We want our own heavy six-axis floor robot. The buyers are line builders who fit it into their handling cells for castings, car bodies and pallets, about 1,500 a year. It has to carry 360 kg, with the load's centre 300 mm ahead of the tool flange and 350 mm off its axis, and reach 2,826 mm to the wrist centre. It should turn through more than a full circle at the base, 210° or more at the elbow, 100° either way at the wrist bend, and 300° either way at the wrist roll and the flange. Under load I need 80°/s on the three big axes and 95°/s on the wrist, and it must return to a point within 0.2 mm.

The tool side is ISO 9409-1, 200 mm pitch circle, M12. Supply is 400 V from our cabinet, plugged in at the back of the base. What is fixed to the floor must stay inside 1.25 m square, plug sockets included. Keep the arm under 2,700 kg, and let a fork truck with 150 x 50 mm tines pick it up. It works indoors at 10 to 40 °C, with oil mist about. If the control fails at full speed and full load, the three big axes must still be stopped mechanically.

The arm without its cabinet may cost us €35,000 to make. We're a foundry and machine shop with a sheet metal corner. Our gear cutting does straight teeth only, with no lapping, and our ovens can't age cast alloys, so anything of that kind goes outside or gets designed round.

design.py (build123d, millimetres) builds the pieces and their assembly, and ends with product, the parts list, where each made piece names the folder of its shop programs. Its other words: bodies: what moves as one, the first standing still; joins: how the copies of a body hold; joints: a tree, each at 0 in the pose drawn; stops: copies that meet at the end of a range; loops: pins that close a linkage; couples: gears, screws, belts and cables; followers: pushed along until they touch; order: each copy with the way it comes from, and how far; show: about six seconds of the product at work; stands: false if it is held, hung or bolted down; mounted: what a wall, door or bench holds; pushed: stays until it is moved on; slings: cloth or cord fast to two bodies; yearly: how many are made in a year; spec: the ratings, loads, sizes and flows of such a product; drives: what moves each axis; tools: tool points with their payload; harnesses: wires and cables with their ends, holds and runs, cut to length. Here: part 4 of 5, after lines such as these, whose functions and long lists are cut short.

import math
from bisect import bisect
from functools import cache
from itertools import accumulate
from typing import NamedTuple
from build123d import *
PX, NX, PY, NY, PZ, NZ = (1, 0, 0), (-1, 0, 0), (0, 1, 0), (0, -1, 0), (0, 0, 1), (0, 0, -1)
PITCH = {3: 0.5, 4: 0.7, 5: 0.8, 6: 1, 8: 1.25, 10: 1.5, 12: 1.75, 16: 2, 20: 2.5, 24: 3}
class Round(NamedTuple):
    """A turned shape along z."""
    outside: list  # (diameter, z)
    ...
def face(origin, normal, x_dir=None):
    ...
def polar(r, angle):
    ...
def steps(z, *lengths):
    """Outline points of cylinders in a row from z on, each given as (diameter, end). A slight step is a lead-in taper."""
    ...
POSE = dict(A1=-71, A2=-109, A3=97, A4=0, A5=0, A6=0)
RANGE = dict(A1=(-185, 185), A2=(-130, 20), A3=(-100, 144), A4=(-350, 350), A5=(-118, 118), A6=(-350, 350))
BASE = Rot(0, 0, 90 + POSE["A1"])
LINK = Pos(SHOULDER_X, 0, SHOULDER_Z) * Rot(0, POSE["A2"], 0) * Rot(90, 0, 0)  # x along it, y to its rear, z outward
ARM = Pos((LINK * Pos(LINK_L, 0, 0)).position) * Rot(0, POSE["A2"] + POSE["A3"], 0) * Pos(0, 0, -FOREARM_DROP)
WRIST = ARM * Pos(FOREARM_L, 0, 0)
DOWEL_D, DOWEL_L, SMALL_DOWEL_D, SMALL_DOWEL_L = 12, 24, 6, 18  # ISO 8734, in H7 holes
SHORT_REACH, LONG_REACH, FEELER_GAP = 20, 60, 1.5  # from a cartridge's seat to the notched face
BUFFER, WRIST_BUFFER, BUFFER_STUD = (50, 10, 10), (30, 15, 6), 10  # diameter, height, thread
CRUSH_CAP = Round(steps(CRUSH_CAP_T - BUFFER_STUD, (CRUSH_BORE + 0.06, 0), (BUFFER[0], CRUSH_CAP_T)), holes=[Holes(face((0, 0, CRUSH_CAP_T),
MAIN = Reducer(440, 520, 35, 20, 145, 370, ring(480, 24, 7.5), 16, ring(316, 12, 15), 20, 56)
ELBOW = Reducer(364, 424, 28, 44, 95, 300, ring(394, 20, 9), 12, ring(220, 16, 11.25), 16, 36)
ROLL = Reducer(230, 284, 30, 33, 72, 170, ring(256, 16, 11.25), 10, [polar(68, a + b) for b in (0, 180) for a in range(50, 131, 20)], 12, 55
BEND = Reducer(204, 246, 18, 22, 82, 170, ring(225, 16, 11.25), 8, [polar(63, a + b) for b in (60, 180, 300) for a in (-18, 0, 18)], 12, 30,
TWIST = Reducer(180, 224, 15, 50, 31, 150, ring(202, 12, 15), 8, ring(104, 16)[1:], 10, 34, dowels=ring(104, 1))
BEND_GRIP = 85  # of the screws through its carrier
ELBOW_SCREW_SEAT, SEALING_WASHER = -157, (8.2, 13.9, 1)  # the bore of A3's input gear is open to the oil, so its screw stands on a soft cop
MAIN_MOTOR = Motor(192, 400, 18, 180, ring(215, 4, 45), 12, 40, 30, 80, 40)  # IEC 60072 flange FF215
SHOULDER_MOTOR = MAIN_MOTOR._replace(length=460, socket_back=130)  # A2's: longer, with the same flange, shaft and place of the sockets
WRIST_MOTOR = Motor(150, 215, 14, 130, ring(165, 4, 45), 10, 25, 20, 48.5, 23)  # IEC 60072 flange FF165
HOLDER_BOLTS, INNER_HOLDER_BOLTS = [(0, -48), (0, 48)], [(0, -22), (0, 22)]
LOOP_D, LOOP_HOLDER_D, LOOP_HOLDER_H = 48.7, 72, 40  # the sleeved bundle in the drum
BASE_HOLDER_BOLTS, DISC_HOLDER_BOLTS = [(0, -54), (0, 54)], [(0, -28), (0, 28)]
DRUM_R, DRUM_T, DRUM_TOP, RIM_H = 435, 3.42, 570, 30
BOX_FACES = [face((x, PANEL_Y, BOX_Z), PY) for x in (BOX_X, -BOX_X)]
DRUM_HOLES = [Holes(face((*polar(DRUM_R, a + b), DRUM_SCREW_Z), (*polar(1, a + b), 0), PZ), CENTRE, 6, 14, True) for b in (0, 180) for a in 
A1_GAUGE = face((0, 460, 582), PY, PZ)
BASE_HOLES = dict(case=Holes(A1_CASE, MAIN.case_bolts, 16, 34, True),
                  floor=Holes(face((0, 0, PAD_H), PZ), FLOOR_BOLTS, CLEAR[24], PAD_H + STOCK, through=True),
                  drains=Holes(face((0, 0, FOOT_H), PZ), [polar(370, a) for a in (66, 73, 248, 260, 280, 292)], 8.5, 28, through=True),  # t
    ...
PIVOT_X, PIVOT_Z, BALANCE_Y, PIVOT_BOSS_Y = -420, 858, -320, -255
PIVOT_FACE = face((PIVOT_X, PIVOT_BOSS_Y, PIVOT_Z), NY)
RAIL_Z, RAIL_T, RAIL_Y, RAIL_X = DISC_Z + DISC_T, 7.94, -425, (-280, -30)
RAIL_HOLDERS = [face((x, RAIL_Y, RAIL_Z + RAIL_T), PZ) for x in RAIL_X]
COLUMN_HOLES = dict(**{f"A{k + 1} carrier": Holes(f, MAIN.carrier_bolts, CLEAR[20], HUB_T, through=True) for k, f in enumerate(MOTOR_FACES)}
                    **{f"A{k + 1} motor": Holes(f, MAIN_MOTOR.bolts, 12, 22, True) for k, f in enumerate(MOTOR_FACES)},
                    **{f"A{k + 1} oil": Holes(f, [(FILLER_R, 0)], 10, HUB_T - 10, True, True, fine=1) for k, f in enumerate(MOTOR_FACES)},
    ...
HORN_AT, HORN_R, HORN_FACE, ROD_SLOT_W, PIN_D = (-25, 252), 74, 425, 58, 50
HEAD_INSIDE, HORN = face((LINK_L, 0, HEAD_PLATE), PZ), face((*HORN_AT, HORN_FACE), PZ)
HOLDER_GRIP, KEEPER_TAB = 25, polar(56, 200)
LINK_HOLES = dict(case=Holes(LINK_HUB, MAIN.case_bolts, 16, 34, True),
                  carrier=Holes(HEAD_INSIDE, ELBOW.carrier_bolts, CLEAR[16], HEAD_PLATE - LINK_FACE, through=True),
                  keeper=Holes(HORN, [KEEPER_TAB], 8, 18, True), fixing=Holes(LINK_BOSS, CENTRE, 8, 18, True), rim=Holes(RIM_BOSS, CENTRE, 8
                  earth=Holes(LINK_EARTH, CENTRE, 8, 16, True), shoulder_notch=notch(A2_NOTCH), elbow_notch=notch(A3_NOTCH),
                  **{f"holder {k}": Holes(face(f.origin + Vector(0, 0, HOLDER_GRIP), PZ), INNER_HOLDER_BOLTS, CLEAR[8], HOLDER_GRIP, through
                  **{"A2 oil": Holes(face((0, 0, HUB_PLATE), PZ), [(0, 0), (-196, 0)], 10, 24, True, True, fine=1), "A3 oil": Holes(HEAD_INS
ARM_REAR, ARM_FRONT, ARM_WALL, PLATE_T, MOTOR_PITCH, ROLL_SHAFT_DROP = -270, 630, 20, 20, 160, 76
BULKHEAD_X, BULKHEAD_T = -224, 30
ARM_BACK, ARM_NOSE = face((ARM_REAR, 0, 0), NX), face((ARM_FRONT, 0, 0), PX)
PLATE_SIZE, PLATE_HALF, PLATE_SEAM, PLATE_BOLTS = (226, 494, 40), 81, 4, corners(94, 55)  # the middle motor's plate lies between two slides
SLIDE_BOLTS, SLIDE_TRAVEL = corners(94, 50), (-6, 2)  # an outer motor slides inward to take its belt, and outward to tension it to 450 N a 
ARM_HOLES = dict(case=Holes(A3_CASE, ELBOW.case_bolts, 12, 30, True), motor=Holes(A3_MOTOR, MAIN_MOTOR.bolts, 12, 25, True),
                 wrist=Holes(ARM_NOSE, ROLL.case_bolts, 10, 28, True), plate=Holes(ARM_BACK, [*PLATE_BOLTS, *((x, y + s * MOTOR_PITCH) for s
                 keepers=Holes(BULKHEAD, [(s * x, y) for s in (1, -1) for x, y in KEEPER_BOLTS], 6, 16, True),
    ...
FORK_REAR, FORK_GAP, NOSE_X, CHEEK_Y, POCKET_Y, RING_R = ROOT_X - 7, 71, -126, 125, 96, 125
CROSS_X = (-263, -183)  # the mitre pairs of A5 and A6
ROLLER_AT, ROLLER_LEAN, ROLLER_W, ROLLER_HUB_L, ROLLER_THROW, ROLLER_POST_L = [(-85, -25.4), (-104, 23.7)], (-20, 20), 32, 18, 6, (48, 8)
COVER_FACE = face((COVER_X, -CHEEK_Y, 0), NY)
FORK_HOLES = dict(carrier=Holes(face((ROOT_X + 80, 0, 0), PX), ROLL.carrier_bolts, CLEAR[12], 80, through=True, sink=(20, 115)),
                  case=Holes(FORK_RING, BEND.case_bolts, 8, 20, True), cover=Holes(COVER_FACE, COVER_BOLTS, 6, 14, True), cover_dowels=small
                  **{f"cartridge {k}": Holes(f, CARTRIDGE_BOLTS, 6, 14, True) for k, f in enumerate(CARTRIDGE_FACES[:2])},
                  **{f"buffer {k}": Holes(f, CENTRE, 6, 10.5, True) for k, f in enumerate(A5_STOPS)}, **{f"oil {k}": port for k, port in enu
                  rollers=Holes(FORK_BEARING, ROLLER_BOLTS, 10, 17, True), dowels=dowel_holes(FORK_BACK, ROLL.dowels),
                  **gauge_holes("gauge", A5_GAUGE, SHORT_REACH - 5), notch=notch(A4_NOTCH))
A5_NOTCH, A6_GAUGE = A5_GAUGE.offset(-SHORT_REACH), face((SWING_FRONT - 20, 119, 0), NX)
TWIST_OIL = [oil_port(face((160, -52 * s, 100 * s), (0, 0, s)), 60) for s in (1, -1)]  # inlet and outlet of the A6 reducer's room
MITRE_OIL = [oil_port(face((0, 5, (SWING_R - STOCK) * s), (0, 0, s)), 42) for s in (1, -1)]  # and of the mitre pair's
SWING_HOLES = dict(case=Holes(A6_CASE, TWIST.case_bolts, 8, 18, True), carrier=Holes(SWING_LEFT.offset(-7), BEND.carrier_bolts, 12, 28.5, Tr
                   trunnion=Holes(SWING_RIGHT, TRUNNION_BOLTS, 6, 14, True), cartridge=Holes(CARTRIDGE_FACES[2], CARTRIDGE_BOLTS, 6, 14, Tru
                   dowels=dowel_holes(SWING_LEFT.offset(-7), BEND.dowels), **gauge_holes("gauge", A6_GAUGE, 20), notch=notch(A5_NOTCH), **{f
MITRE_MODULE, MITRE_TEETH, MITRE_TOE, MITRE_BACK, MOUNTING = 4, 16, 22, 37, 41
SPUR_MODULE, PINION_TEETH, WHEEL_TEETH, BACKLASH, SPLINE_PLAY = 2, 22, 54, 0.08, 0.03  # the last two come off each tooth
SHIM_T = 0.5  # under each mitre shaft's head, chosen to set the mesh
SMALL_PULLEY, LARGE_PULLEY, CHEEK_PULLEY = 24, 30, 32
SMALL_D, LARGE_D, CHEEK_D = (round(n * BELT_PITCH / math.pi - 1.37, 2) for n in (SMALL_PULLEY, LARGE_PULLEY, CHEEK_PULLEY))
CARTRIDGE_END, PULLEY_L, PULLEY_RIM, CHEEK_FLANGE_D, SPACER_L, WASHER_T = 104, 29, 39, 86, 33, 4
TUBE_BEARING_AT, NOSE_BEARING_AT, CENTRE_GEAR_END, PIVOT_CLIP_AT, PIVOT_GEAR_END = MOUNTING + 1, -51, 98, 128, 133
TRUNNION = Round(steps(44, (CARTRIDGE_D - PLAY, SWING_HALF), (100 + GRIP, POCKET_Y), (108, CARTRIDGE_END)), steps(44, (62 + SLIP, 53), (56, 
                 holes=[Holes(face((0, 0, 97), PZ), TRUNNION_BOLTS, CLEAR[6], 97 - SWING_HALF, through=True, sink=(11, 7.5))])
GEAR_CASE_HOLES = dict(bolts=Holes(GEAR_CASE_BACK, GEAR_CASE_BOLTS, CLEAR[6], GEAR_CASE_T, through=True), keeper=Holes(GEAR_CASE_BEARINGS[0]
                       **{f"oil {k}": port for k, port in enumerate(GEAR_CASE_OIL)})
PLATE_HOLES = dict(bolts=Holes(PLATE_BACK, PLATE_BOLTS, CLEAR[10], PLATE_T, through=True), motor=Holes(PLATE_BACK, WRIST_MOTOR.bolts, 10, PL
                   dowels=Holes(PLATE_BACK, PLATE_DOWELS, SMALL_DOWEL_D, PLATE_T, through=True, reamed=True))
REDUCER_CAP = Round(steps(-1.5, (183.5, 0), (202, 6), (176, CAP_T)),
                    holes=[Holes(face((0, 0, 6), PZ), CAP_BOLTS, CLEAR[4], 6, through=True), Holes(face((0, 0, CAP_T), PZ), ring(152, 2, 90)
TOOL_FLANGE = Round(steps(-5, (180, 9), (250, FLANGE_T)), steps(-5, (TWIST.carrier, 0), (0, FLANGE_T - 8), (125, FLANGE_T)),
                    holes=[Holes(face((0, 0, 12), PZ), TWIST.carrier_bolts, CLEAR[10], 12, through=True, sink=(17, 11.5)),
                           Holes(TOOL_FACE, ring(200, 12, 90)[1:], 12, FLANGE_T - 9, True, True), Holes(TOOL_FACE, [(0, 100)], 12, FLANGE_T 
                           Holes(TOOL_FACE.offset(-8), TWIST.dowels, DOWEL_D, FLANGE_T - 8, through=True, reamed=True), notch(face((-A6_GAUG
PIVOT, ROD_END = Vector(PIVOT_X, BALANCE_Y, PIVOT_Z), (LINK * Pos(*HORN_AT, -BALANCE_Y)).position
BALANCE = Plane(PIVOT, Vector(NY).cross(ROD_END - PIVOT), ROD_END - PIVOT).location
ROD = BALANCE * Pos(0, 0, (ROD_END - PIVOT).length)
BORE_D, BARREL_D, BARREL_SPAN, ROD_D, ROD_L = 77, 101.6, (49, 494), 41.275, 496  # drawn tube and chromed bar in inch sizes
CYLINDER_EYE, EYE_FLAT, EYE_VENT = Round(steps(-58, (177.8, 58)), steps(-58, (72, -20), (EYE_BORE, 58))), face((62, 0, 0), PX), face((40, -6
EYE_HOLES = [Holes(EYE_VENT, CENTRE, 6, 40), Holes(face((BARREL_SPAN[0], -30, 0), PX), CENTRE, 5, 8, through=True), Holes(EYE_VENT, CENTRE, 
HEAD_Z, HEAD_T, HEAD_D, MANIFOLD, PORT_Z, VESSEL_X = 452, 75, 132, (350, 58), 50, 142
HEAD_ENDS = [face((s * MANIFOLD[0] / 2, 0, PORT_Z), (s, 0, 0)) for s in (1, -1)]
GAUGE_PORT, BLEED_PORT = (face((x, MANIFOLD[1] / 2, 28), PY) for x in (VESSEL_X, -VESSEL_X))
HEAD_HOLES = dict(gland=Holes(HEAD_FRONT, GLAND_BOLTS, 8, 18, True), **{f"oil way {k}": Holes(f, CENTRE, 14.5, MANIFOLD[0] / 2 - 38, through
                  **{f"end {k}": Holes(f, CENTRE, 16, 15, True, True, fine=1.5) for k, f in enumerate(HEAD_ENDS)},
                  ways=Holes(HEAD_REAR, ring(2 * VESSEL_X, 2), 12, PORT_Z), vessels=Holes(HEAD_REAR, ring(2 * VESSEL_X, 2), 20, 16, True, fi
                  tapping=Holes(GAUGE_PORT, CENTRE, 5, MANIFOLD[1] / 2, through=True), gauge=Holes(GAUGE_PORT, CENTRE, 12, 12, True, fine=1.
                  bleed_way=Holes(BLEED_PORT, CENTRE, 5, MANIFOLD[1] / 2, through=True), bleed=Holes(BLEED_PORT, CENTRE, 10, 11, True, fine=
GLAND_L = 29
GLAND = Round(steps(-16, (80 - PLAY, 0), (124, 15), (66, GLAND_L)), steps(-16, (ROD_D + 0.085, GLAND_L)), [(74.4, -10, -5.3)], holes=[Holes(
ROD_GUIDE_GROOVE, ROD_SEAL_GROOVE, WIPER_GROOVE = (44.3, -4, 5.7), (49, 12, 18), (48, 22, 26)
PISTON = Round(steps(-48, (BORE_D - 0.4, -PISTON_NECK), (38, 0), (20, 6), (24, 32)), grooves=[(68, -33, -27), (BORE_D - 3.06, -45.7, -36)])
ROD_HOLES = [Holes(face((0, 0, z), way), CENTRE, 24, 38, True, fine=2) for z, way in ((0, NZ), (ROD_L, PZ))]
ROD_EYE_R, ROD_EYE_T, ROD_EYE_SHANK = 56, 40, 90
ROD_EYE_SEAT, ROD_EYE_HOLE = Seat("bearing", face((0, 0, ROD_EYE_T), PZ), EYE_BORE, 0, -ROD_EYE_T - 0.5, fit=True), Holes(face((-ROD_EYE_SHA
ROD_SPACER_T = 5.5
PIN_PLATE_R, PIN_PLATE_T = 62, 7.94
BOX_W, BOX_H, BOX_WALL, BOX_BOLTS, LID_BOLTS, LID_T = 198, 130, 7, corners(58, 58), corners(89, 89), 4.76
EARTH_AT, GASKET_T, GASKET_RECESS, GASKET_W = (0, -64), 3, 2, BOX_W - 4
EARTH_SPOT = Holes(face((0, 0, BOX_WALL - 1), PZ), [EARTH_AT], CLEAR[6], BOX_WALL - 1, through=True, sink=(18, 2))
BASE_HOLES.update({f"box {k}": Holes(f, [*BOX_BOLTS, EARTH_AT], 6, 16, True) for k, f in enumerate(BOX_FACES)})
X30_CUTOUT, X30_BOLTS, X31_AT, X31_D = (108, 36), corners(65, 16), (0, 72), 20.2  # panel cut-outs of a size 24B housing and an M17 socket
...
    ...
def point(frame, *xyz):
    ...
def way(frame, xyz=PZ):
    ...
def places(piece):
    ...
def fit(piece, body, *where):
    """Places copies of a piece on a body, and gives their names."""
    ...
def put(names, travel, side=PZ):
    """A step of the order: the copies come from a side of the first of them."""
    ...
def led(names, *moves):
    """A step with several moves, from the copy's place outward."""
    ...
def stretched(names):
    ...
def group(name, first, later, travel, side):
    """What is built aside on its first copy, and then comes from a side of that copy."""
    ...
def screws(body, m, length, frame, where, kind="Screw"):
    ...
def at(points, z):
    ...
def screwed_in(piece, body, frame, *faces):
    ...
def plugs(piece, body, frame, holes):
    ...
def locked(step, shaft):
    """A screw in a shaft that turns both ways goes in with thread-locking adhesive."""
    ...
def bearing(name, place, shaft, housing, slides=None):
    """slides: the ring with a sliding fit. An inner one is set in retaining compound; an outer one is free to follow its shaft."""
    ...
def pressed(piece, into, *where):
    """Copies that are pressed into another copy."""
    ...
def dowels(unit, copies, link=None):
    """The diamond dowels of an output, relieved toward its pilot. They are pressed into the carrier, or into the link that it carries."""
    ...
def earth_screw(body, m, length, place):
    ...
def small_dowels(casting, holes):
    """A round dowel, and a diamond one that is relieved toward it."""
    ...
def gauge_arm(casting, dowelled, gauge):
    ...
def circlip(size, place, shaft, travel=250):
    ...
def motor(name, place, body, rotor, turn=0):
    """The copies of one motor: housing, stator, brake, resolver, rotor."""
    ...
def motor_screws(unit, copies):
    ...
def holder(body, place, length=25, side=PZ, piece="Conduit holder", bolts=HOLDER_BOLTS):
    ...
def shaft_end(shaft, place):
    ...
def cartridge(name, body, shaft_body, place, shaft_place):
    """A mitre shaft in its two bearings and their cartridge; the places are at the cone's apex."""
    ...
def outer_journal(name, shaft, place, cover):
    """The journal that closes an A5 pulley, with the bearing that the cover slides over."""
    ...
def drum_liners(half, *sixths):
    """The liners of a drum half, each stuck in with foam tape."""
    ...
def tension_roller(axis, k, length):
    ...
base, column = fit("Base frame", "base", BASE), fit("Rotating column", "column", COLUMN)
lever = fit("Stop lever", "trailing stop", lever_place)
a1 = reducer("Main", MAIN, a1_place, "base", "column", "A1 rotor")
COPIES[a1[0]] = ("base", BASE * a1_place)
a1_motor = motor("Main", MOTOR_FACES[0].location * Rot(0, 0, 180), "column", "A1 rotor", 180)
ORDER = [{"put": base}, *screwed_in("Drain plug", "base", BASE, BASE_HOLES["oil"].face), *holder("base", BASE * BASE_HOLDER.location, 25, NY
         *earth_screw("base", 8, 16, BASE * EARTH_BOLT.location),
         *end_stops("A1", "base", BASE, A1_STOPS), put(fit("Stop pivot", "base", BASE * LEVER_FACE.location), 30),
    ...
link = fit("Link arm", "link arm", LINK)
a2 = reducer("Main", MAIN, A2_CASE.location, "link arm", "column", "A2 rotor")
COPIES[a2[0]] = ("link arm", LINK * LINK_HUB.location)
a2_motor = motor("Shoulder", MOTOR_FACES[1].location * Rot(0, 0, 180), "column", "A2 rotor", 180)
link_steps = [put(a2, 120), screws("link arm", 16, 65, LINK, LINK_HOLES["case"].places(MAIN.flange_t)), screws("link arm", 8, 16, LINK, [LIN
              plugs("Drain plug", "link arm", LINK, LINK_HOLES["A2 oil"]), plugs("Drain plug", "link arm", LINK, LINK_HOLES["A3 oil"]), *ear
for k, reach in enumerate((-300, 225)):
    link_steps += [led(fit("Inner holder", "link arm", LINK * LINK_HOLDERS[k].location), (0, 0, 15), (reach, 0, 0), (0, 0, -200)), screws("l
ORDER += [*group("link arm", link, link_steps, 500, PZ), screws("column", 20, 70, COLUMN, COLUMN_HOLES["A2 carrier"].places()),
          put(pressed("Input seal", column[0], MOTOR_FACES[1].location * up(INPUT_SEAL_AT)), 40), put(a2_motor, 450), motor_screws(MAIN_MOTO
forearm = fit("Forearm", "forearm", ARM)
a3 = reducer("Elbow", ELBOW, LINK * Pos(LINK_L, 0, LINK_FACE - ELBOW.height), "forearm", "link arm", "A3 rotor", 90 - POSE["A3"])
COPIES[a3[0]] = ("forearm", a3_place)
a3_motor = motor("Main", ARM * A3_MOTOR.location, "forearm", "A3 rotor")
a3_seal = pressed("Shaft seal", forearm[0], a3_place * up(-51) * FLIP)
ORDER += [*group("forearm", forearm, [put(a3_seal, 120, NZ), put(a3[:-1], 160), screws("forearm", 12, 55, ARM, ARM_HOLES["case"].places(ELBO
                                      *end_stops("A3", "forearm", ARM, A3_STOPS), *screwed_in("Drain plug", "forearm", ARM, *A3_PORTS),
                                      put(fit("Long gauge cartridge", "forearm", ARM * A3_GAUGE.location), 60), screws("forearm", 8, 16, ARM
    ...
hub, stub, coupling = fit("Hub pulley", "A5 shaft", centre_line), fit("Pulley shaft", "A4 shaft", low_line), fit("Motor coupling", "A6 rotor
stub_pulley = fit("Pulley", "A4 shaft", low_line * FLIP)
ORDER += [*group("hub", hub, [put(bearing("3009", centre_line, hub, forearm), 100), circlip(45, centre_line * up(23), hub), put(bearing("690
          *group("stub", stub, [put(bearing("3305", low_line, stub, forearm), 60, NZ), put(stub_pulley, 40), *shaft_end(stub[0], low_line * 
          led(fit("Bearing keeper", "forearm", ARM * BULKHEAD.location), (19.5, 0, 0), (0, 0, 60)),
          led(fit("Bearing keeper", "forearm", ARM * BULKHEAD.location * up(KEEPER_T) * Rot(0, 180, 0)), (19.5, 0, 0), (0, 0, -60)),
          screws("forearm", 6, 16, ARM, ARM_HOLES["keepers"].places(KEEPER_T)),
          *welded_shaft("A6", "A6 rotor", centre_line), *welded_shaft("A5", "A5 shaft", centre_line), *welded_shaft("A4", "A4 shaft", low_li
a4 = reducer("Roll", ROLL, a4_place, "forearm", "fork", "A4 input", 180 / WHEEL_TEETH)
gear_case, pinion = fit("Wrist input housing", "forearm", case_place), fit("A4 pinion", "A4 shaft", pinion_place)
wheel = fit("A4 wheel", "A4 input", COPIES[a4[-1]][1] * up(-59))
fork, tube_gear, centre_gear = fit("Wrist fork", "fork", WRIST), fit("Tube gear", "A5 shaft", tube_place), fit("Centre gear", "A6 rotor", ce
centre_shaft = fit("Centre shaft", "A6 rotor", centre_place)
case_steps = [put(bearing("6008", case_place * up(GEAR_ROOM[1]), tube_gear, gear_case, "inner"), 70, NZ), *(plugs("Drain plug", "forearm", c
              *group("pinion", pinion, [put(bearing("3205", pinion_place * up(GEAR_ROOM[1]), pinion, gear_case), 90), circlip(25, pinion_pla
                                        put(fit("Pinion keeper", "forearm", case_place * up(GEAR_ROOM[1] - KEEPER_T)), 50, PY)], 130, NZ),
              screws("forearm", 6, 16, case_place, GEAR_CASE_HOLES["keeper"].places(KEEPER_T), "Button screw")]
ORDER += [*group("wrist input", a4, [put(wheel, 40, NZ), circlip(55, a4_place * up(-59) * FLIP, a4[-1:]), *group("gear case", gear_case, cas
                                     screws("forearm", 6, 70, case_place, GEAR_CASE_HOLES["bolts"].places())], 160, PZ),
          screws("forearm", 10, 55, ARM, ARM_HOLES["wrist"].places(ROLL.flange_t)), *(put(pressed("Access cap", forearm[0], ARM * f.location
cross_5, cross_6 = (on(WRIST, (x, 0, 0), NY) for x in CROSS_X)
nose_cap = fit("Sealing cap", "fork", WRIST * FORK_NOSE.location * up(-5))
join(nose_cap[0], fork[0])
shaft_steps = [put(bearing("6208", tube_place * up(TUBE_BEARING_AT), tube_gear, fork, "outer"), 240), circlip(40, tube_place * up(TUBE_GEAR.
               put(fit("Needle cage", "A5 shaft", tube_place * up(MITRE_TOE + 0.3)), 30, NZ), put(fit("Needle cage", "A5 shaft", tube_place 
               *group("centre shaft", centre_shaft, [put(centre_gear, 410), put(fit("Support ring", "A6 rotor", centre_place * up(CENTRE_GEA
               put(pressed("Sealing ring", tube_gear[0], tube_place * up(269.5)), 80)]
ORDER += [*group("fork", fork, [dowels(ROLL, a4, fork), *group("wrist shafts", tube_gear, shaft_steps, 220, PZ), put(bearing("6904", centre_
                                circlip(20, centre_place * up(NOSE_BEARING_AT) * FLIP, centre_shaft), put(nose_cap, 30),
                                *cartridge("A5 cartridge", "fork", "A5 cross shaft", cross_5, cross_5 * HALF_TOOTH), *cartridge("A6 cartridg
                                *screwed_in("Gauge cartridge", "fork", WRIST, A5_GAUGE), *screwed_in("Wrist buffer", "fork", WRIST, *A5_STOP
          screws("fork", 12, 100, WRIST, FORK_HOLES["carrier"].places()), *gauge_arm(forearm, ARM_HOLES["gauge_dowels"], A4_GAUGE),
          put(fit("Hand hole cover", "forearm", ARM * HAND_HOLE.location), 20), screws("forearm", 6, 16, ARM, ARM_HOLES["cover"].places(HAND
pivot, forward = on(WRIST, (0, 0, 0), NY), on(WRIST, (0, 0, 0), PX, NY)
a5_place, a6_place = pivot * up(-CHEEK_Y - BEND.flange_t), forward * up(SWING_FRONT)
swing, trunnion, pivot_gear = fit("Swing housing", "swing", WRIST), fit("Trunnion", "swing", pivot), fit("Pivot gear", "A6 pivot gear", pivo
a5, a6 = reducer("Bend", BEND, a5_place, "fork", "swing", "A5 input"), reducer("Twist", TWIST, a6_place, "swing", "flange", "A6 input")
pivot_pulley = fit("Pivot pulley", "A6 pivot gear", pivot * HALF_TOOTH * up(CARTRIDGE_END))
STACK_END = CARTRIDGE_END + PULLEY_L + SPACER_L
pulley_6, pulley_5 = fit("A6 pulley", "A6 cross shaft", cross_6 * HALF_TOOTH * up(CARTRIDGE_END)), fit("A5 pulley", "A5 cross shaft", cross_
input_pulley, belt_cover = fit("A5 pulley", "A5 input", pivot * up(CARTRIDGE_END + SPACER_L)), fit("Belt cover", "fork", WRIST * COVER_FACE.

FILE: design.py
cap_place, flange_place = a5_place * up(-BEND.pilot) * FLIP, a6_place * up(TWIST.height)
ORDER += [*group("swing housing", swing, [*cartridge("flange cartridge", "swing", "A6 input", forward, forward), put(fit("Long gauge cartridge", "swing", WRIST * A6_GAUGE.location), 70),
                                          *(plugs("Oil plug", "swing", WRIST, port) for port in TWIST_OIL + MITRE_OIL)], 260, PX),
          *group("A5 reducer", a5, [dowels(BEND, a5)], 120, NZ), screws("fork", 8, 35, WRIST, FORK_HOLES["case"].places(BEND.flange_t)), screws("swing", 12, 110, WRIST, SWING_HOLES["carrier"].places(BEND_GRIP)),
          *group("pivot gear", pivot_gear, [put(bearing("61908", pivot * up(MOUNTING), pivot_gear, trunnion, "outer"), 120),
                                            *group("trunnion", trunnion, [put(bearing("61920", pivot * up(POCKET_Y - 20), trunnion, fork, "outer"), 70, NZ)], 120, PZ),
                                            put(bearing("6008", pivot * up(CARTRIDGE_END - BEARINGS["6008"][2]), pivot_gear, trunnion, "outer"), 70),
                                            put(pressed("Sealing ring", pivot_gear[0], pivot * up(PIVOT_GEAR_END - 5)), 20)], 130, PZ),
          screws("swing", 6, 40, pivot, TRUNNION.holes[0].places()),
          put(pivot_pulley, 60), circlip(40, pivot * up(PIVOT_CLIP_AT), pivot_gear), put(fit("Belt 624", "fork", cross_6 * up(CARTRIDGE_END + 8)), 80), put(pulley_6, 80),
          put(fit("Spacer", "A6 cross shaft", cross_6 * up(CARTRIDGE_END + PULLEY_L)), 50), *shaft_end("Mitre shaft-2", cross_6 * up(STACK_END)), *tension_roller("A6", 1, 40),
          put(fit("A5 input shaft", "A5 input", pivot), 280), locked(screws("A5 input", 6, 25, a5_place, [up(30) * FLIP]), "A5 input shaft-1"),
          put(fit("Spacer", "A5 cross shaft", cross_5 * up(CARTRIDGE_END)), 80), put(pulley_5, 50), put(input_pulley, 50),
          put(fit("Belt 784", "fork", cross_5 * up(CARTRIDGE_END + SPACER_L + 8)), 50), *tension_roller("A5", 0, 80),
          *outer_journal("cross journal", "Mitre shaft-1", cross_5 * up(STACK_END), belt_cover), *outer_journal("input journal", "A5 input shaft-1", pivot * up(STACK_END), belt_cover),
          small_dowels(fork, FORK_HOLES["cover_dowels"]), put(belt_cover, 90), screws("fork", 6, 30, WRIST * COVER_FACE.location, COVER_HOLES.places()),
          put(fit("Reducer cap", "fork", cap_place), 30), screws("fork", 4, 16, cap_place, REDUCER_CAP.holes[0].places()), plugs("Oil plug", "fork", cap_place, REDUCER_CAP.holes[1]),
          *group("A6 reducer", a6, [dowels(TWIST, a6)], 160, PZ), screws("swing", 8, 30, WRIST, SWING_HOLES["case"].places(TWIST.flange_t)), locked(screws("A6 input", 8, 60, a6_place, [up(-18)]), "Mitre shaft-3"),
          put(fit("Tool flange", "flange", flange_place), 30), screws("flange", 10, 30, flange_place, TOOL_FLANGE.holes[0].places())]

# ---- Wrist motors: the belts are guided onto their pulleys and tensioned while the middle of the belt room is still open
plate_place = ARM * ARM_BACK.location
ORDER += [put(fit("Belt 360", "forearm", on(ARM, (BULKHEAD_X - 8, 0, -MOTOR_PITCH), NX, PZ)), 60), put(fit("Belt 536", "forearm", on(ARM, (BULKHEAD_X - 8, 0, MOTOR_PITCH), NX, NZ)), 60)]
wrist_motors, motor_pulleys = {}, {}
for axis, side in (("A4", 1), ("A5", -1)):
    slide_place = plate_place * Pos(0, side * MOTOR_PITCH) * Rot(0, 0, 90 - 90 * side)
    slide = fit("Motor slide", "forearm", slide_place)
    wrist_motors[axis] = copies = motor("Wrist", plate_place * Pos(0, side * MOTOR_PITCH, PLATE_T), "forearm", f"{axis} rotor", 180)
    shoulder = COPIES[copies[-1]][1] * up(-WRIST_MOTOR.shoulder) * FLIP
    motor_pulleys[axis] = fit("Motor pulley", f"{axis} rotor", shoulder)
    ORDER += [group(f"{axis} motor", slide, [put(copies, 80), motor_screws(WRIST_MOTOR, copies), put(motor_pulleys[axis], 40), *shaft_end(copies[-1], shoulder * up(PULLEY_L))], 80, PZ)[0],
              {**led(slide, (0, SLIDE_TRAVEL[0], 0), (0, 0, 80)), "put": [f"@{axis} motor"]},
              put(fit("Washer M10", "forearm", *(slide_place * p for p in at(SLIDE_BOLTS, PLATE_T))), 10), screws("forearm", 10, 45, slide_place, at(SLIDE_BOLTS, PLATE_T + 2))]
motor_plate, strips = fit("Motor plate", "forearm", plate_place), fit("Seam strip", "forearm", *(plate_place * Rot(0, 0, a) * Pos(0, PLATE_HALF + PLATE_SEAM / 2, PLATE_T / 2) for a in (0, 180)))
JOINS += [[strip, motor_plate[0], "glue"] for strip in strips]
wrist_motors["A6"] = motor("Wrist", plate_place * up(PLATE_T), "forearm", "A6 rotor", 180)
ORDER += [small_dowels(forearm, ARM_HOLES["plate_dowels"]), *group("motor plate", motor_plate, [put([strip], 10, PY) for strip in strips], 260, PZ), screws("forearm", 10, 40, plate_place, PLATE_HOLES["bolts"].places()),
          put(wrist_motors["A6"], 280), motor_screws(WRIST_MOTOR, wrist_motors["A6"])]

# ---- Counterbalance
pin_place, head_place, rod_place, horn_place = PIVOT_FACE.location, BALANCE * up(HEAD_Z), ROD * up(-ROD_EYE_SHANK - ROD_L), LINK * HORN.location
gland_place, eye_place, rod_eye_place = head_place * up(HEAD_T), on(BALANCE, (0, 0, 0), PY, PZ), on(ROD, (0, -ROD_EYE_T / 2, 0), PY, PZ)
eye, barrel, head = fit("Cylinder eye", "cylinder", eye_place), fit("Cylinder barrel", "cylinder", BALANCE), fit("Cylinder head", "cylinder", head_place)
gland, bellows, piston, rod_eye = fit("Gland", "cylinder", gland_place), fit("Bellows", "cylinder", gland_place * up(GLAND_L - 8)), fit("Piston", "rod", rod_place), fit("Rod eye", "rod", rod_eye_place)
pivot_pin, rod_pin = fit("Pivot pin", "column", pin_place), fit("Rod pin", "link arm", horn_place)
JOINS += [[barrel[0], eye[0], "weld"], [barrel[0], head[0], "weld"], [pivot_pin[0], column[0], "press"], [bellows[0], gland[0], "press"], [bellows[0], "Piston rod-1", "press"]]  # MAG fillet welds all round
JOINS += [[piston[0], "Piston rod-1", "glue"], ["Rod stud-1", "Piston rod-1", "glue"], ["Rod stud-1", rod_eye[0], "glue"]]  # thread-locking adhesive
ORDER += [put(pivot_pin, 100),
          *group("counterbalance", barrel, [
              put(eye, 30, NX), put(head, 60),
              *group("piston", piston, [stretched(fit("Piston seal", "rod", rod_place * up(PISTON.grooves[0][1]))), stretched(fit("Guide ring", "rod", rod_place * up(PISTON.grooves[1][1] + 0.1))),
                                        put(fit("Piston rod", "rod", rod_place), 50)], 480, PZ),
              *group("gland", gland, [stretched(fit("Gland O ring", "cylinder", gland_place * up(-7.65))), stretched(fit("Rod seal", "cylinder", gland_place * up(ROD_SEAL_GROOVE[1]))),
                                      stretched(fit("Rod guide", "cylinder", gland_place * up(ROD_GUIDE_GROOVE[1] + 0.1))), stretched(fit("Wiper", "cylinder", gland_place * up(WIPER_GROOVE[1])))], 130, PZ),
              screws("cylinder", 8, 30, gland_place, GLAND.holes[0].places()), put(bellows, 90), put(fit("Rod stud", "rod", ROD * up(26 - ROD_EYE_SHANK)), 50), put(rod_eye, 50, PX),
              put(bearing("SL045010", eye_place * up(-20), pivot_pin, eye), 100), put(bearing("SL045010", rod_eye_place, rod_pin, rod_eye), 60),
              put(fit("Accumulator", "cylinder", *(head_place * p for p in HEAD_HOLES["vessels"].places())), 20), *screwed_in("Pressure gauge", "cylinder", head_place, GAUGE_PORT), *screwed_in("Oil plug", "cylinder", head_place, BLEED_PORT),
              *screwed_in("Breather", "cylinder", eye_place, EYE_VENT), *screwed_in("Filling valve", "cylinder", head_place, HEAD_ENDS[0]), *screwed_in("Blanking plug", "cylinder", head_place, HEAD_ENDS[1])], 200, PY)[:1],
          {"put": ["@counterbalance"], "turn": {"at": list(PIVOT), "axis": PY, "angle": 11.5}, "from": NY, "travel": 200},
          put(fit("Pivot cap", "column", pin_place * up(85)), 60), screws("column", 16, 70, pin_place, [up(134)]),
          *(put(fit("Rod spacer", "link arm", LINK * Pos(*HORN_AT, z - BALANCE_Y)), 120, NX) for z in (ROD_EYE_T / 2, -ROD_EYE_T / 2 - ROD_SPACER_T)),
          put(rod_pin, 190), put(fit("Pin plate", "link arm", horn_place), 20), screws("link arm", 16, 30, horn_place, [up(PIN_PLATE_T)]), screws("link arm", 8, 20, horn_place, at([KEEPER_TAB], PIN_PLATE_T)),
          led(fit("Conduit bracket", "column", up(RAIL_Z)), (0, 0, 20), (0, -200, 0)), screws("column", 8, 25, COLUMN, COLUMN_HOLES["rail"].places(RAIL_T)),
          *(step for f in RAIL_HOLDERS for step in holder("column", f.location, 18, NY))]

# ---- Junction boxes; the harness is laid before their lids and the drum go on
box_places = [BASE * f.location for f in BOX_FACES]
motor_lid, data_lid = (place * up(BOX_H) for place in box_places)
board_place = data_lid * up(-BOARD_LIFT) * FLIP
for place, grommet in zip(box_places, ("Motor grommet", "Data grommet")):
    box = fit("Junction box", "base", place)
    ORDER += [put(box, 40), screws("base", 6, 20, place, at(BOX_BOLTS, BOX_WALL)), put(pressed(grommet, box[0], place), 140),
              put(fit("Lid gasket", "base", place * up(BOX_H - GASKET_RECESS)), 20), *earth_screw("base", 6, 20, place * EARTH_SPOT.places()[0])]
EARTH_SCREW = ORDER[-7]["put"][0]
HARNESS_AFTER = ORDER[-1]["put"][0]
ORDER += [*group("motor lid", fit("Motor box lid", "base", motor_lid), [put(fit("Motor socket X30", "base", motor_lid * up(LID_T)), 30), screws("base", 4, 10, motor_lid, at(X30_BOLTS, LID_T + 5))], 45, PZ),
          *group("data lid", fit("Data box lid", "base", data_lid), [
              put(fit("Data socket X31", "base", data_lid * Pos(*X31_AT, LID_T)), 30), put(fit("Socket nut", "base", data_lid * Pos(*X31_AT, 0) * FLIP), 20),
              put(fit("Board spacer", "base", *(board_place * p for p in at(BOARD_BOLTS, -BOARD_LIFT))), 20), screws("base", 3, 10, data_lid, at(BOARD_BOLTS, LID_T)),
              put(fit("Resolver board", "base", board_place), 20), screws("base", 3, 6, board_place, at(BOARD_BOLTS, BOARD_T))], 45, PZ),
          *(screws("base", 6, 20, lid, at(LID_BOLTS, LID_T)) for lid in (motor_lid, data_lid))]

# ---- Drum
drum_screw = lambda angle, z: screws("base", 6, 10 if z == STRAP_Z else 16, BASE, [face((*polar(DRUM_R + DRUM_T, angle), z), (*polar(1, angle), 0), PZ).location], "Button screw")
straps = [put(fit("Drum strap", "base", BASE * Rot(0, 0, a)), 20, NX) for a in (0, 180)]
rear_liners, front_liners = drum_liners("Drum rear-1", 0, 2), drum_liners("Drum front-1", 3, 4, 5)
ORDER += [*group("drum rear", fit("Drum rear", "base", BASE), [*rear_liners, *straps, *(drum_screw(*hole) for hole in DRUM_SCREWS[-2:])], 700, PY), *(drum_screw(*hole) for hole in DRUM_SCREWS[:-2]),
          *group("drum front", fit("Drum front", "base", BASE * Rot(0, 0, 180)), front_liners, 600, PY), *(drum_screw(a + 180, z) for a, z in DRUM_SCREWS),
          *gauge_arm(base, BASE_HOLES["gauge_dowels"], A1_GAUGE)]


def copies_of(piece, shape):
    return [place * shape for place in places(piece)]


if __name__ == "__main__":
    assembly = Compound(children=[
        *copies_of("Base frame", make_base_frame()),  # Base frame
        *copies_of("Rotating column", make_rotating_column()),  # Rotating column
        *copies_of("Main reducer case", make_reducer_case(MAIN)),  # Main reducer case
        *copies_of("Main reducer carrier", make_reducer_carrier(MAIN)),  # Main reducer carrier
        *copies_of("Main reducer crank", make_reducer_crank(MAIN)),  # Main reducer crank
        *copies_of("Main reducer disc", make_reducer_disc(MAIN)),  # Main reducer disc
        *copies_of("Main reducer bearing", make_reducer_bearing(MAIN)),  # Main reducer bearing
        *copies_of("Main reducer seal", make_reducer_seal(MAIN)),  # Main reducer seal
        *copies_of("Main reducer input", make_reducer_input(MAIN)),  # Main reducer input
        *copies_of("Main motor housing", make_motor_housing(MAIN_MOTOR)),  # Main motor housing
        *copies_of("Main motor stator", make_motor_ring(MAIN_MOTOR, 0)),  # Main motor stator
        *copies_of("Main motor brake", make_motor_ring(MAIN_MOTOR, 1)),  # Main motor brake
        *copies_of("Main motor resolver", make_motor_ring(MAIN_MOTOR, 2)),  # Main motor resolver
        *copies_of("Main motor rotor", make_motor_rotor(MAIN_MOTOR)),  # Main motor rotor
        *copies_of("Shoulder motor housing", make_motor_housing(SHOULDER_MOTOR)),  # Shoulder motor housing
        *copies_of("Shoulder motor stator", make_motor_ring(SHOULDER_MOTOR, 0)),  # Shoulder motor stator
        *copies_of("Shoulder motor brake", make_motor_ring(SHOULDER_MOTOR, 1)),  # Shoulder motor brake
        *copies_of("Shoulder motor resolver", make_motor_ring(SHOULDER_MOTOR, 2)),  # Shoulder motor resolver
        *copies_of("Shoulder motor rotor", make_motor_rotor(SHOULDER_MOTOR)),  # Shoulder motor rotor
        *copies_of("Drain plug", make_drain_plug()),  # Drain plug
        *copies_of("Conduit holder", make_foot_holder(HOLDER_BOLTS)),  # Conduit holder
        *copies_of("Base holder", make_foot_holder(BASE_HOLDER_BOLTS, LOOP_D, LOOP_HOLDER_D, LOOP_HOLDER_H)),  # Base holder
        *copies_of("Disc holder", make_insert_holder(DISC_HOLDER_BOLTS, LOOP_D, LOOP_HOLDER_D, LOOP_HOLDER_H)),  # Disc holder
        *copies_of("Loop tray", make_loop_tray()),  # Loop tray
        *copies_of("Loop guard", make_loop_guard()),  # Loop guard
        *copies_of("A1 crush tube", make_a1_crush_tube()),  # A1 crush tube
        *copies_of("A2 crush tube", make_a2_crush_tube()),  # A2 crush tube
        *copies_of("A3 crush tube", make_a3_crush_tube()),  # A3 crush tube
        *copies_of("Crush cap", make_crush_cap()),  # Crush cap
        *copies_of("Buffer", make_buffer(*BUFFER)),  # Buffer
        *copies_of("Stop lever", make_stop_lever()),  # Stop lever
        *copies_of("Lever bush", make_lever_bush()),  # Lever bush
        *copies_of("Stop pivot", make_stop_pivot()),  # Stop pivot
        *copies_of("Stop washer", make_ring(18, 68, 6)),  # Stop washer
        *copies_of("Contact washer M8", make_ring(8.2, 18, 1.5)),  # Contact washer M8
        *copies_of("Contact washer M6", make_ring(6.1, 14, 1.5)),  # Contact washer M6
        *copies_of("Gauge cartridge", make_gauge_cartridge(SHORT_REACH)),  # Gauge cartridge
        *copies_of("Long gauge cartridge", make_gauge_cartridge(LONG_REACH)),  # Long gauge cartridge
        *copies_of("Gauge arm", make_gauge_arm()),  # Gauge arm
        *copies_of("Input seal", make_lip_seal(MAIN.input_d - SQUEEZE, 72.3, 8)),  # Input seal
        *copies_of("Link arm", make_link_arm()),  # Link arm
        *copies_of("Oil plug", make_oil_plug()),  # Oil plug
        *copies_of("Inner holder", make_insert_holder(INNER_HOLDER_BOLTS)),  # Inner holder
        *copies_of("Forearm", make_forearm()),  # Forearm
        *copies_of("Elbow reducer case", make_reducer_case(ELBOW)),  # Elbow reducer case
        *copies_of("Elbow reducer carrier", make_reducer_carrier(ELBOW)),  # Elbow reducer carrier
        *copies_of("Elbow reducer crank", make_reducer_crank(ELBOW)),  # Elbow reducer crank
        *copies_of("Elbow reducer disc", make_reducer_disc(ELBOW)),  # Elbow reducer disc
        *copies_of("Elbow reducer bearing", make_reducer_bearing(ELBOW)),  # Elbow reducer bearing
        *copies_of("Elbow reducer seal", make_reducer_seal(ELBOW)),  # Elbow reducer seal
        *copies_of("Elbow reducer input", make_reducer_input(ELBOW)),  # Elbow reducer input

        *copies_of("Shaft seal", make_lip_seal(ELBOW.input_d - SQUEEZE, 52.3, 7)),  # Shaft seal
        *copies_of("Sealing washer", make_ring(*SEALING_WASHER)),  # Sealing washer
        *copies_of("Hub pulley", make_hub_pulley()),  # Hub pulley
        *copies_of("Pulley shaft", make_pulley_shaft()),  # Pulley shaft
        *copies_of("Motor coupling", make_motor_coupling()),  # Motor coupling
        *copies_of("Pulley", make_pulley()),  # Pulley
        *copies_of("Circlip 45", make_circlip(45)),  # Circlip 45
        *copies_of("End washer", make_end_washer()),  # End washer
        *copies_of("Bearing keeper", make_bearing_keeper()),  # Bearing keeper
        *copies_of("A6 long shaft", make_a6_long_shaft()),  # A6 long shaft
        *copies_of("A6 spline sleeve", make_a6_spline_sleeve()),  # A6 spline sleeve
        *copies_of("A5 long shaft", make_a5_long_shaft()),  # A5 long shaft
        *copies_of("A5 spline sleeve", make_a5_spline_sleeve()),  # A5 spline sleeve
        *copies_of("A4 long shaft", make_a4_long_shaft()),  # A4 long shaft
        *copies_of("A4 spline sleeve", make_a4_spline_sleeve()),  # A4 spline sleeve
        *copies_of("Roll reducer case", make_reducer_case(ROLL)),  # Roll reducer case
        *copies_of("Roll reducer carrier", make_reducer_carrier(ROLL)),  # Roll reducer carrier
        *copies_of("Roll reducer crank", make_reducer_crank(ROLL)),  # Roll reducer crank
        *copies_of("Roll reducer disc", make_reducer_disc(ROLL)),  # Roll reducer disc
        *copies_of("Roll reducer bearing", make_reducer_bearing(ROLL)),  # Roll reducer bearing
        *copies_of("Roll reducer seal", make_reducer_seal(ROLL)),  # Roll reducer seal
        *copies_of("Roll reducer input", make_reducer_input(ROLL)),  # Roll reducer input
        *copies_of("Wrist input housing", make_wrist_input_housing()),  # Wrist input housing
        *copies_of("A4 pinion", make_a4_pinion()),  # A4 pinion
        *copies_of("Pinion keeper", make_pinion_keeper()),  # Pinion keeper
        *copies_of("A4 wheel", make_a4_wheel()),  # A4 wheel
        *copies_of("Wrist fork", make_wrist_fork()),  # Wrist fork
        *copies_of("Tube gear", make_tube_gear()),  # Tube gear
        *copies_of("Centre gear", make_centre_gear()),  # Centre gear
        *copies_of("Centre shaft", make_centre_shaft()),  # Centre shaft
        *copies_of("Circlip 25", make_circlip(25)),  # Circlip 25
        *copies_of("Circlip 55", make_circlip(55)),  # Circlip 55
        *copies_of("Access cap", make_ring(0, 16.4, 5)),  # Access cap
        *copies_of("Sealing cap", make_sealing_cap()),  # Sealing cap
        *copies_of("Circlip 40", make_circlip(40)),  # Circlip 40
        *copies_of("Needle cage", make_ring(20.04, 26, 17)),  # Needle cage
        *copies_of("Support ring", make_ring(20.05, 28, 2)),  # Support ring
        *copies_of("Shim", make_ring(25.1, 32, SHIM_T)),  # Shim
        *copies_of("Sealing ring", make_ring(19.4, 26.2, 4)),  # Sealing ring
        *copies_of("Dowel", make_diamond_dowel(DOWEL_D, DOWEL_L)),  # Dowel
        *copies_of("Small dowel", make_dowel(SMALL_DOWEL_D, SMALL_DOWEL_L)),  # Small dowel
        *copies_of("Small diamond dowel", make_diamond_dowel(SMALL_DOWEL_D, SMALL_DOWEL_L)),  # Small diamond dowel
        *copies_of("Hand hole cover", make_hand_hole_cover()),  # Hand hole cover
        *copies_of("Circlip 20", make_circlip(20)),  # Circlip 20
        *copies_of("Mitre shaft", make_mitre_shaft()),  # Mitre shaft
        *copies_of("Bearing cartridge", make_bearing_cartridge()),  # Bearing cartridge
        *copies_of("Spacer", make_spacer()),  # Spacer
        *copies_of("Wrist buffer", make_buffer(*WRIST_BUFFER)),  # Wrist buffer
        *copies_of("Swing housing", make_swing_housing()),  # Swing housing
        *copies_of("Trunnion", make_trunnion()),  # Trunnion
        *copies_of("Pivot gear", make_pivot_gear()),  # Pivot gear
        *copies_of("Bend reducer case", make_reducer_case(BEND)),  # Bend reducer case
        *copies_of("Bend reducer carrier", make_reducer_carrier(BEND)),  # Bend reducer carrier
        *copies_of("Bend reducer crank", make_reducer_crank(BEND)),  # Bend reducer crank
        *copies_of("Bend reducer disc", make_reducer_disc(BEND)),  # Bend reducer disc
        *copies_of("Bend reducer bearing", make_reducer_bearing(BEND)),  # Bend reducer bearing
        *copies_of("Bend reducer seal", make_reducer_seal(BEND)),  # Bend reducer seal
        *copies_of("Bend reducer input", make_reducer_input(BEND)),  # Bend reducer input
        *copies_of("Twist reducer case", make_reducer_case(TWIST)),  # Twist reducer case
        *copies_of("Twist reducer carrier", make_reducer_carrier(TWIST)),  # Twist reducer carrier
        *copies_of("Twist reducer crank", make_reducer_crank(TWIST)),  # Twist reducer crank
        *copies_of("Twist reducer disc", make_reducer_disc(TWIST)),  # Twist reducer disc
        *copies_of("Twist reducer bearing", make_reducer_bearing(TWIST)),  # Twist reducer bearing
        *copies_of("Twist reducer seal", make_reducer_seal(TWIST)),  # Twist reducer seal
        *copies_of("Twist reducer input", make_reducer_input(TWIST)),  # Twist reducer input
        *copies_of("Pivot pulley", make_pivot_pulley()),  # Pivot pulley
        *copies_of("A6 pulley", make_a6_pulley()),  # A6 pulley
        *copies_of("Belt 624", make_belt(624, -CROSS_X[1], CHEEK_D, CHEEK_D, ROLLER_AT[1])),  # Belt 624
        *copies_of("A5 input shaft", make_a5_input_shaft()),  # A5 input shaft
        *copies_of("A5 pulley", make_a5_pulley()),  # A5 pulley
        *copies_of("Pulley journal", make_pulley_journal()),  # Pulley journal
        *copies_of("Belt 784", make_belt(784, -CROSS_X[0], CHEEK_D, CHEEK_D, ROLLER_AT[0])),  # Belt 784
        *copies_of("Belt cover", make_belt_cover()),  # Belt cover
        *copies_of("Reducer cap", make_reducer_cap()),  # Reducer cap
        *copies_of("Tool flange", make_tool_flange()),  # Tool flange
        *copies_of("Belt 360", make_belt(360, MOTOR_PITCH - ROLL_SHAFT_DROP, SMALL_D, SMALL_D)),  # Belt 360
        *copies_of("Belt 536", make_belt(536, MOTOR_PITCH, SMALL_D, LARGE_D)),  # Belt 536
        *copies_of("Motor plate", make_motor_plate()),  # Motor plate
        *copies_of("Motor slide", make_motor_slide()),  # Motor slide
        *copies_of("Motor pulley", make_motor_pulley()),  # Motor pulley
        *copies_of("Seam strip", make_seam_strip()),  # Seam strip
        *copies_of("Washer M10", make_ring(10.5, 20, 2)),  # Washer M10
        *copies_of("Wide washer M8", make_ring(8.4, 24, 2)),  # Wide washer M8
        *copies_of("A5 roller post", make_a5_roller_post()),  # A5 roller post
        *copies_of("A6 roller post", make_a6_roller_post()),  # A6 roller post
        *copies_of("Roller hub", make_roller_hub()),  # Roller hub
        *copies_of("Roller wheel", make_roller_wheel()),  # Roller wheel
        *copies_of("Wrist motor housing", make_motor_housing(WRIST_MOTOR)),  # Wrist motor housing
        *copies_of("Wrist motor stator", make_motor_ring(WRIST_MOTOR, 0)),  # Wrist motor stator
        *copies_of("Wrist motor brake", make_motor_ring(WRIST_MOTOR, 1)),  # Wrist motor brake
        *copies_of("Wrist motor resolver", make_motor_ring(WRIST_MOTOR, 2)),  # Wrist motor resolver
        *copies_of("Wrist motor rotor", make_motor_rotor(WRIST_MOTOR)),  # Wrist motor rotor
        *copies_of("Cylinder eye", make_cylinder_eye()),  # Cylinder eye
        *copies_of("Cylinder barrel", make_cylinder_barrel()),  # Cylinder barrel
        *copies_of("Cylinder head", make_cylinder_head()),  # Cylinder head
        *copies_of("Gland", make_gland()),  # Gland
        *copies_of("Bellows", make_bellows()),  # Bellows
        *copies_of("Piston", make_piston()),  # Piston
        *copies_of("Rod eye", make_rod_eye()),  # Rod eye
        *copies_of("Pivot pin", make_pivot_pin()),  # Pivot pin
        *copies_of("Rod pin", make_rod_pin()),  # Rod pin
        *copies_of("Piston seal", make_ring(PISTON.grooves[0][0], BORE_D + SQUEEZE, 6)),  # Piston seal
        *copies_of("Guide ring", make_ring(PISTON.grooves[1][0], BORE_D - 0.06, 9.5)),  # Guide ring
        *copies_of("Piston rod", make_piston_rod()),  # Piston rod
        *copies_of("Gland O ring", make_o_ring(74, 3.5)),  # Gland O ring
        *copies_of("Rod seal", make_ring(ROD_D - SQUEEZE, ROD_SEAL_GROOVE[0], 6)),  # Rod seal
        *copies_of("Rod guide", make_ring(ROD_D + 0.05, ROD_GUIDE_GROOVE[0], 9.5)),  # Rod guide
        *copies_of("Wiper", make_ring(ROD_D - SQUEEZE, WIPER_GROOVE[0], 4)),  # Wiper
        *copies_of("Rod spacer", make_rod_spacer()),  # Rod spacer
        *copies_of("Breather", make_breather()),  # Breather
        *copies_of("Rod stud", turned(Round(steps(-58, (24, 0))))),  # Rod stud
        *copies_of("Accumulator", make_accumulator()),  # Accumulator
        *copies_of("Pressure gauge", make_pressure_gauge()),  # Pressure gauge
        *copies_of("Filling valve", make_filling_valve()),  # Filling valve
        *copies_of("Blanking plug", make_blanking_plug()),  # Blanking plug
        *copies_of("Pivot cap", make_pivot_cap()),  # Pivot cap
        *copies_of("Pin plate", make_pin_plate()),  # Pin plate
        *copies_of("Conduit bracket", make_conduit_bracket()),  # Conduit bracket
        *copies_of("Junction box", make_junction_box()),  # Junction box
        *copies_of("Lid gasket", make_lid_gasket()),  # Lid gasket
        *copies_of("Motor grommet", make_grommet(46)),  # Motor grommet
        *copies_of("Data grommet", make_grommet(15.5)),  # Data grommet
        *copies_of("Motor box lid", make_motor_box_lid()),  # Motor box lid
        *copies_of("Motor socket X30", make_motor_socket()),  # Motor socket X30
        *copies_of("Data box lid", make_data_box_lid()),  # Data box lid
        *copies_of("Data socket X31", make_data_socket()),  # Data socket X31
        *copies_of("Socket nut", make_nut(20, 24, 4)),  # Socket nut
        *copies_of("Board spacer", make_nut(3, 5.5, BOARD_LIFT)),  # Board spacer
        *copies_of("Resolver board", make_resolver_board()),  # Resolver board
        *copies_of("Drum strap", make_drum_strap()),  # Drum strap
        *copies_of("Drum liner", make_drum_liner()),  # Drum liner
        *copies_of("Liner tape", make_liner_tape()),  # Liner tape
        *copies_of("Drum rear", make_drum_rear()),  # Drum rear
        *copies_of("Drum front", make_drum_front()),  # Drum front
        *copies_of("Bearing 3009 inner", make_bearing_ring("3009", True)),  # Bearing 3009 inner
        *copies_of("Bearing 3009 outer", make_bearing_ring("3009", False)),  # Bearing 3009 outer
        *copies_of("Bearing 6904 inner", make_bearing_ring("6904", True)),  # Bearing 6904 inner
        *copies_of("Bearing 6904 outer", make_bearing_ring("6904", False)),  # Bearing 6904 outer
        *copies_of("Bearing 3205 inner", make_bearing_ring("3205", True)),  # Bearing 3205 inner
        *copies_of("Bearing 3205 outer", make_bearing_ring("3205", False)),  # Bearing 3205 outer
        *copies_of("Bearing 3305 inner", make_bearing_ring("3305", True)),  # Bearing 3305 inner
        *copies_of("Bearing 3305 outer", make_bearing_ring("3305", False)),  # Bearing 3305 outer
        *copies_of("Bearing 6304 inner", make_bearing_ring("6304", True)),  # Bearing 6304 inner
        *copies_of("Bearing 6304 outer", make_bearing_ring("6304", False)),  # Bearing 6304 outer
        *copies_of("Bearing 6008 inner", make_bearing_ring("6008", True)),  # Bearing 6008 inner
        *copies_of("Bearing 6008 outer", make_bearing_ring("6008", False)),  # Bearing 6008 outer
        *copies_of("Bearing 6208 inner", make_bearing_ring("6208", True)),  # Bearing 6208 inner
        *copies_of("Bearing 6208 outer", make_bearing_ring("6208", False)),  # Bearing 6208 outer
        *copies_of("Bearing 6205 inner", make_bearing_ring("6205", True)),  # Bearing 6205 inner
        *copies_of("Bearing 6205 outer", make_bearing_ring("6205", False)),  # Bearing 6205 outer
        *copies_of("Bearing 61920 inner", make_bearing_ring("61920", True)),  # Bearing 61920 inner
        *copies_of("Bearing 61920 outer", make_bearing_ring("61920", False)),  # Bearing 61920 outer
        *copies_of("Bearing 61908 inner", make_bearing_ring("61908", True)),  # Bearing 61908 inner
        *copies_of("Bearing 61908 outer", make_bearing_ring("61908", False)),  # Bearing 61908 outer
        *copies_of("Bearing SL045010 inner", make_bearing_ring("SL045010", True)),  # Bearing SL045010 inner
        *copies_of("Bearing SL045010 outer", make_bearing_ring("SL045010", False)),  # Bearing SL045010 outer
        *copies_of("Screw M8x25", make_screw(8, 25)),  # Screw M8x25
        *copies_of("Screw M16x65", make_screw(16, 65)),  # Screw M16x65
        *copies_of("Screw M20x70", make_screw(20, 70)),  # Screw M20x70
        *copies_of("Screw M12x35", make_screw(12, 35)),  # Screw M12x35
        *copies_of("Screw M8x35", make_screw(8, 35)),  # Screw M8x35
        *copies_of("Screw M12x55", make_screw(12, 55)),  # Screw M12x55
        *copies_of("Screw M16x60", make_screw(16, 60)),  # Screw M16x60
        *copies_of("Screw M8x30", make_screw(8, 30)),  # Screw M8x30
        *copies_of("Button screw M8x20", make_screw(8, 20, True)),  # Button screw M8x20
        *copies_of("Button screw M8x25", make_screw(8, 25, True)),  # Button screw M8x25
        *copies_of("Screw M6x16", make_screw(6, 16)),  # Screw M6x16
        *copies_of("Screw M6x70", make_screw(6, 70)),  # Screw M6x70
        *copies_of("Screw M10x55", make_screw(10, 55)),  # Screw M10x55
        *copies_of("Screw M6x20", make_screw(6, 20)),  # Screw M6x20
        *copies_of("Screw M12x100", make_screw(12, 100)),  # Screw M12x100
        *copies_of("Screw M12x110", make_screw(12, 110)),  # Screw M12x110
        *copies_of("Screw M8x16", make_screw(8, 16)),  # Screw M8x16
        *copies_of("Screw M8x55", make_screw(8, 55)),  # Screw M8x55
        *copies_of("Screw M10x45", make_screw(10, 45)),  # Screw M10x45
        *copies_of("Screw M10x25", make_screw(10, 25)),  # Screw M10x25
        *copies_of("Screw M16x80", make_screw(16, 80)),  # Screw M16x80
        *copies_of("Screw M10x80", make_screw(10, 80)),  # Screw M10x80
        *copies_of("Screw M6x40", make_screw(6, 40)),  # Screw M6x40
        *copies_of("Screw M6x25", make_screw(6, 25)),  # Screw M6x25
        *copies_of("Screw M6x30", make_screw(6, 30)),  # Screw M6x30
        *copies_of("Screw M4x16", make_screw(4, 16)),  # Screw M4x16
        *copies_of("Screw M8x60", make_screw(8, 60)),  # Screw M8x60
        *copies_of("Screw M10x30", make_screw(10, 30)),  # Screw M10x30
        *copies_of("Screw M10x40", make_screw(10, 40)),  # Screw M10x40
        *copies_of("Screw M16x70", make_screw(16, 70)),  # Screw M16x70
        *copies_of("Screw M16x30", make_screw(16, 30)),  # Screw M16x30
        *copies_of("Screw M8x20", make_screw(8, 20)),  # Screw M8x20
        *copies_of("Screw M8x18", make_screw(8, 18)),  # Screw M8x18
        *copies_of("Screw M4x10", make_screw(4, 10)),  # Screw M4x10
        *copies_of("Screw M3x10", make_screw(3, 10)),  # Screw M3x10
        *copies_of("Screw M3x6", make_screw(3, 6)),  # Screw M3x6
        *copies_of("Button screw M6x10", make_screw(6, 10, True)),  # Button screw M6x10
        *copies_of("Button screw M6x16", make_screw(6, 16, True)),  # Button screw M6x16
    ])


# ======== Product ========

ORANGE, BLACK, GREY = "#f26f0e paint", "#1b1b1d paint", "#34363d paint"
IRON, ALLOY, GEAR_STEEL, TEMPERED, C45, S355, S235 = "ductile iron", "aluminium A356", "case-hardening steel 16MnCr5", "alloy steel 42CrMo4", "steel C45", "structural steel S355", "mild steel S235"


def threads(*sets):
    return [{"male": False, "d": h.d, "pitch": h.pitch(), "from": point(p, 0, 0, 0), "to": point(p, 0, 0, -h.depth)} for h in sets if h.tapped for p in h.places()]


def stud(d, length, pitch=None, male=True):
    return [{"male": male, "d": d, "pitch": pitch or PITCH[d], "from": [0, 0, 0], "to": [0, 0, -length]}]


def made(name, material, finish, *holes, **more):
    return {name: {"folder": name.lower().replace(" ", "_"), "material": material, "finish": finish, "threads": threads(*holes), **more}}


def bought(name, what, finish="steel", material="steel", **more):
    return {name: {"bought": what, "finish": finish, "material": material, **more}}


def reducer_pieces(name, unit, what, finish):
    pieces = {}
    for part in ("case", "carrier", "crank", "disc", "bearing", "input"):
        pieces |= bought(f"{name} reducer {part}", what, finish if part == "case" else "steel", threads=threads(*reducer_threads(unit, part)) if part in ("case", "carrier") else [])
    return pieces | bought(f"{name} reducer seal", what, "black rubber", "rubber FKM")


def motor_pieces(name, unit, what, grams):
    pieces = {}
    for part, finish, mass in zip(("housing", "stator", "brake", "resolver", "rotor"), ("#26282d paint", "copper", "steel", "steel", "steel"), grams):
        pieces |= bought(f"{name} motor {part}", what, finish, grams=mass, threads=threads(rotor_hole(unit)) if part == "rotor" else [])
    return pieces


def hinge(name, parent, child, place, axis=PZ):
    joint = {"name": name, "type": "hinge", "on": parent, "moves": child, "at": point(place, 0, 0, 0), "axis": way(place, axis)}
    return {**joint, "range": [limit - POSE[name] for limit in RANGE[name]]} if name in RANGE else joint


def spindle(body, parent, place, axis=PZ):
    return hinge(body, parent, body, place, axis)


def geared(follows, drive, ratio, a, b, **more):
    return {"follows": follows, "drive": drive, "ratio": ratio, "between": [a, b], **more}


def belted(follows, drive, a, b, belt):
    return {"follows": follows, "drive": drive, "between": [a[0], b[0]], "belt": f"Belt {belt}-1"}


RATIO = dict(A1=185, A2=201, A3=219, A4=73, A5=141, A6=119)  # of the reducers
STAGE = dict(A4=WHEEL_TEETH / PINION_TEETH, A5=LARGE_PULLEY / SMALL_PULLEY)
SPEED = dict(A1=98, A2=91, A3=89, A4=110, A5=111, A6=153)
REDUCER_PEAK = dict(A1=24000, A2=24000, A3=20500, A4=7000, A5=7000, A6=3200)
MAIN_TORQUE, SHOULDER_TORQUE, WRIST_TORQUE, EFFICIENCY = (48, 150), (62, 150), (20, 50), 0.8  # N m: without end, peak


def drive(axis, copies, torque):
    gain = RATIO[axis] * STAGE.get(axis, 1) * EFFICIENCY
    return {"joint": axis, "by": [copies[1], copies[-1]], "rated": int(min(torque[0] * gain, REDUCER_PEAK[axis] / 2.5)), "peak": int(min(torque[1] * gain, REDUCER_PEAK[axis])), "speed": SPEED[axis], "brake": True}


PIECES = {
    **made("Base frame", IRON, ORANGE, *BASE_HOLES.values(), *DRUM_HOLES),
    **made("Rotating column", IRON, ORANGE, *COLUMN_HOLES.values()),
    **made("Link arm", IRON, ORANGE, *LINK_HOLES.values()),
    **made("Forearm", ALLOY, ORANGE, *ARM_HOLES.values()),  # heat treated to T6 before it is milled
    **made("Motor plate", ALLOY, ORANGE, *PLATE_HOLES.values()),
    **made("Motor slide", ALLOY, ORANGE, PLATE_HOLES["motor"]),
    **made("Hand hole cover", S235, ORANGE),
    **made("Gauge arm", S235, ORANGE, *GAUGE_ARM_HOLES),
    **made("Loop tray", "acetal (POM)", "black plastic"),
    **made("Loop guard", "steel DC01", BLACK),
    **made("Lid gasket", "foam", "black rubber"),
    **made("Wrist input housing", ALLOY, "aluminium", *GEAR_CASE_HOLES.values()),
    **made("Wrist fork", IRON, ORANGE, *FORK_HOLES.values()),
    **made("Swing housing", IRON, ORANGE, *SWING_HOLES.values()),
    **made("Belt cover", ALLOY, ORANGE),
    **made("Reducer cap", "aluminium 6061-T6", ORANGE, *REDUCER_CAP.holes),
    **made("Tool flange", TEMPERED, "nickel steel"),
    **made("Drum front", "steel DC01", BLACK),
    **made("Drum rear", "steel DC01", BLACK),
    **made("Drum strap", S235, BLACK),
    **made("Drum liner", "ABS", "black plastic"),
    **made("Stop lever", TEMPERED, "blackened steel"),
    **made("Stop pivot", TEMPERED, "steel"),
    **made("A1 crush tube", S235, ORANGE),
    **made("A2 crush tube", S235, ORANGE),
    **made("A3 crush tube", S235, ORANGE),
    **made("Crush cap", TEMPERED, "blackened steel", *CRUSH_CAP.holes),
    **made("Pinion keeper", S235, "zinc steel"),
    **made("Conduit bracket", S235, BLACK),
    **made("Bearing keeper", S235, "zinc steel"),
    **made("Junction box", ALLOY, BLACK),
    **made("Motor box lid", S235, BLACK),
    **made("Data box lid", S235, BLACK),
    **made("Resolver board", "FR4", "green plastic"),
    **made("Mitre shaft", GEAR_STEEL, "steel"),
    **made("Tube gear", GEAR_STEEL, "steel"),
    **made("Centre gear", GEAR_STEEL, "steel"),
    **made("Centre shaft", GEAR_STEEL, "steel"),
    **made("Pivot gear", GEAR_STEEL, "steel"),
    **made("A4 pinion", GEAR_STEEL, "steel"),
    **made("A4 wheel", GEAR_STEEL, "steel"),
    **made("Pulley", C45, "blackened steel"),
    **made("Motor pulley", C45, "blackened steel"),
    **made("A5 pulley", C45, "blackened steel"),
    **made("A6 pulley", C45, "blackened steel"),
    **made("Pulley journal", C45, "steel"),
    **made("A5 roller post", C45, "steel"),
    **made("A6 roller post", C45, "steel"),
    **made("Pivot pulley", C45, "blackened steel"),
    **made("Hub pulley", C45, "blackened steel"),
    **made("Pulley shaft", TEMPERED, "steel"),
    **made("Motor coupling", TEMPERED, "steel"),
    **made("A4 long shaft", S355, "blackened steel"),
    **made("A4 spline sleeve", TEMPERED, "blackened steel"),
    **made("A5 long shaft", S355, "blackened steel"),
    **made("A5 spline sleeve", TEMPERED, "blackened steel"),
    **made("A6 long shaft", S355, "blackened steel"),
    **made("A6 spline sleeve", TEMPERED, "blackened steel"),
    **made("A5 input shaft", GEAR_STEEL, "steel"),
    **made("Bearing cartridge", C45, "steel"),
    **made("Trunnion", TEMPERED, "steel"),
    **made("Spacer", C45, "steel"),
    **made("End washer", C45, "steel"),
    **made("Cylinder eye", S355, "#6d7482 paint", *EYE_HOLES),
    **made("Cylinder barrel", S355, GREY),
    **made("Cylinder head", S355, GREY, *HEAD_HOLES.values()),
    **made("Gland", IRON, "blackened steel"),
    **made("Piston", TEMPERED, "steel", threads=[{"male": True, "d": 24, "pitch": 2, "from": [0, 0, 6], "to": [0, 0, 32]}]),
    **made("Piston rod", "hardened shaft steel", "chrome", *ROD_HOLES),
    **made("Rod eye", TEMPERED, GREY, ROD_EYE_HOLE),
    **made("Pivot pin", TEMPERED, "steel"),
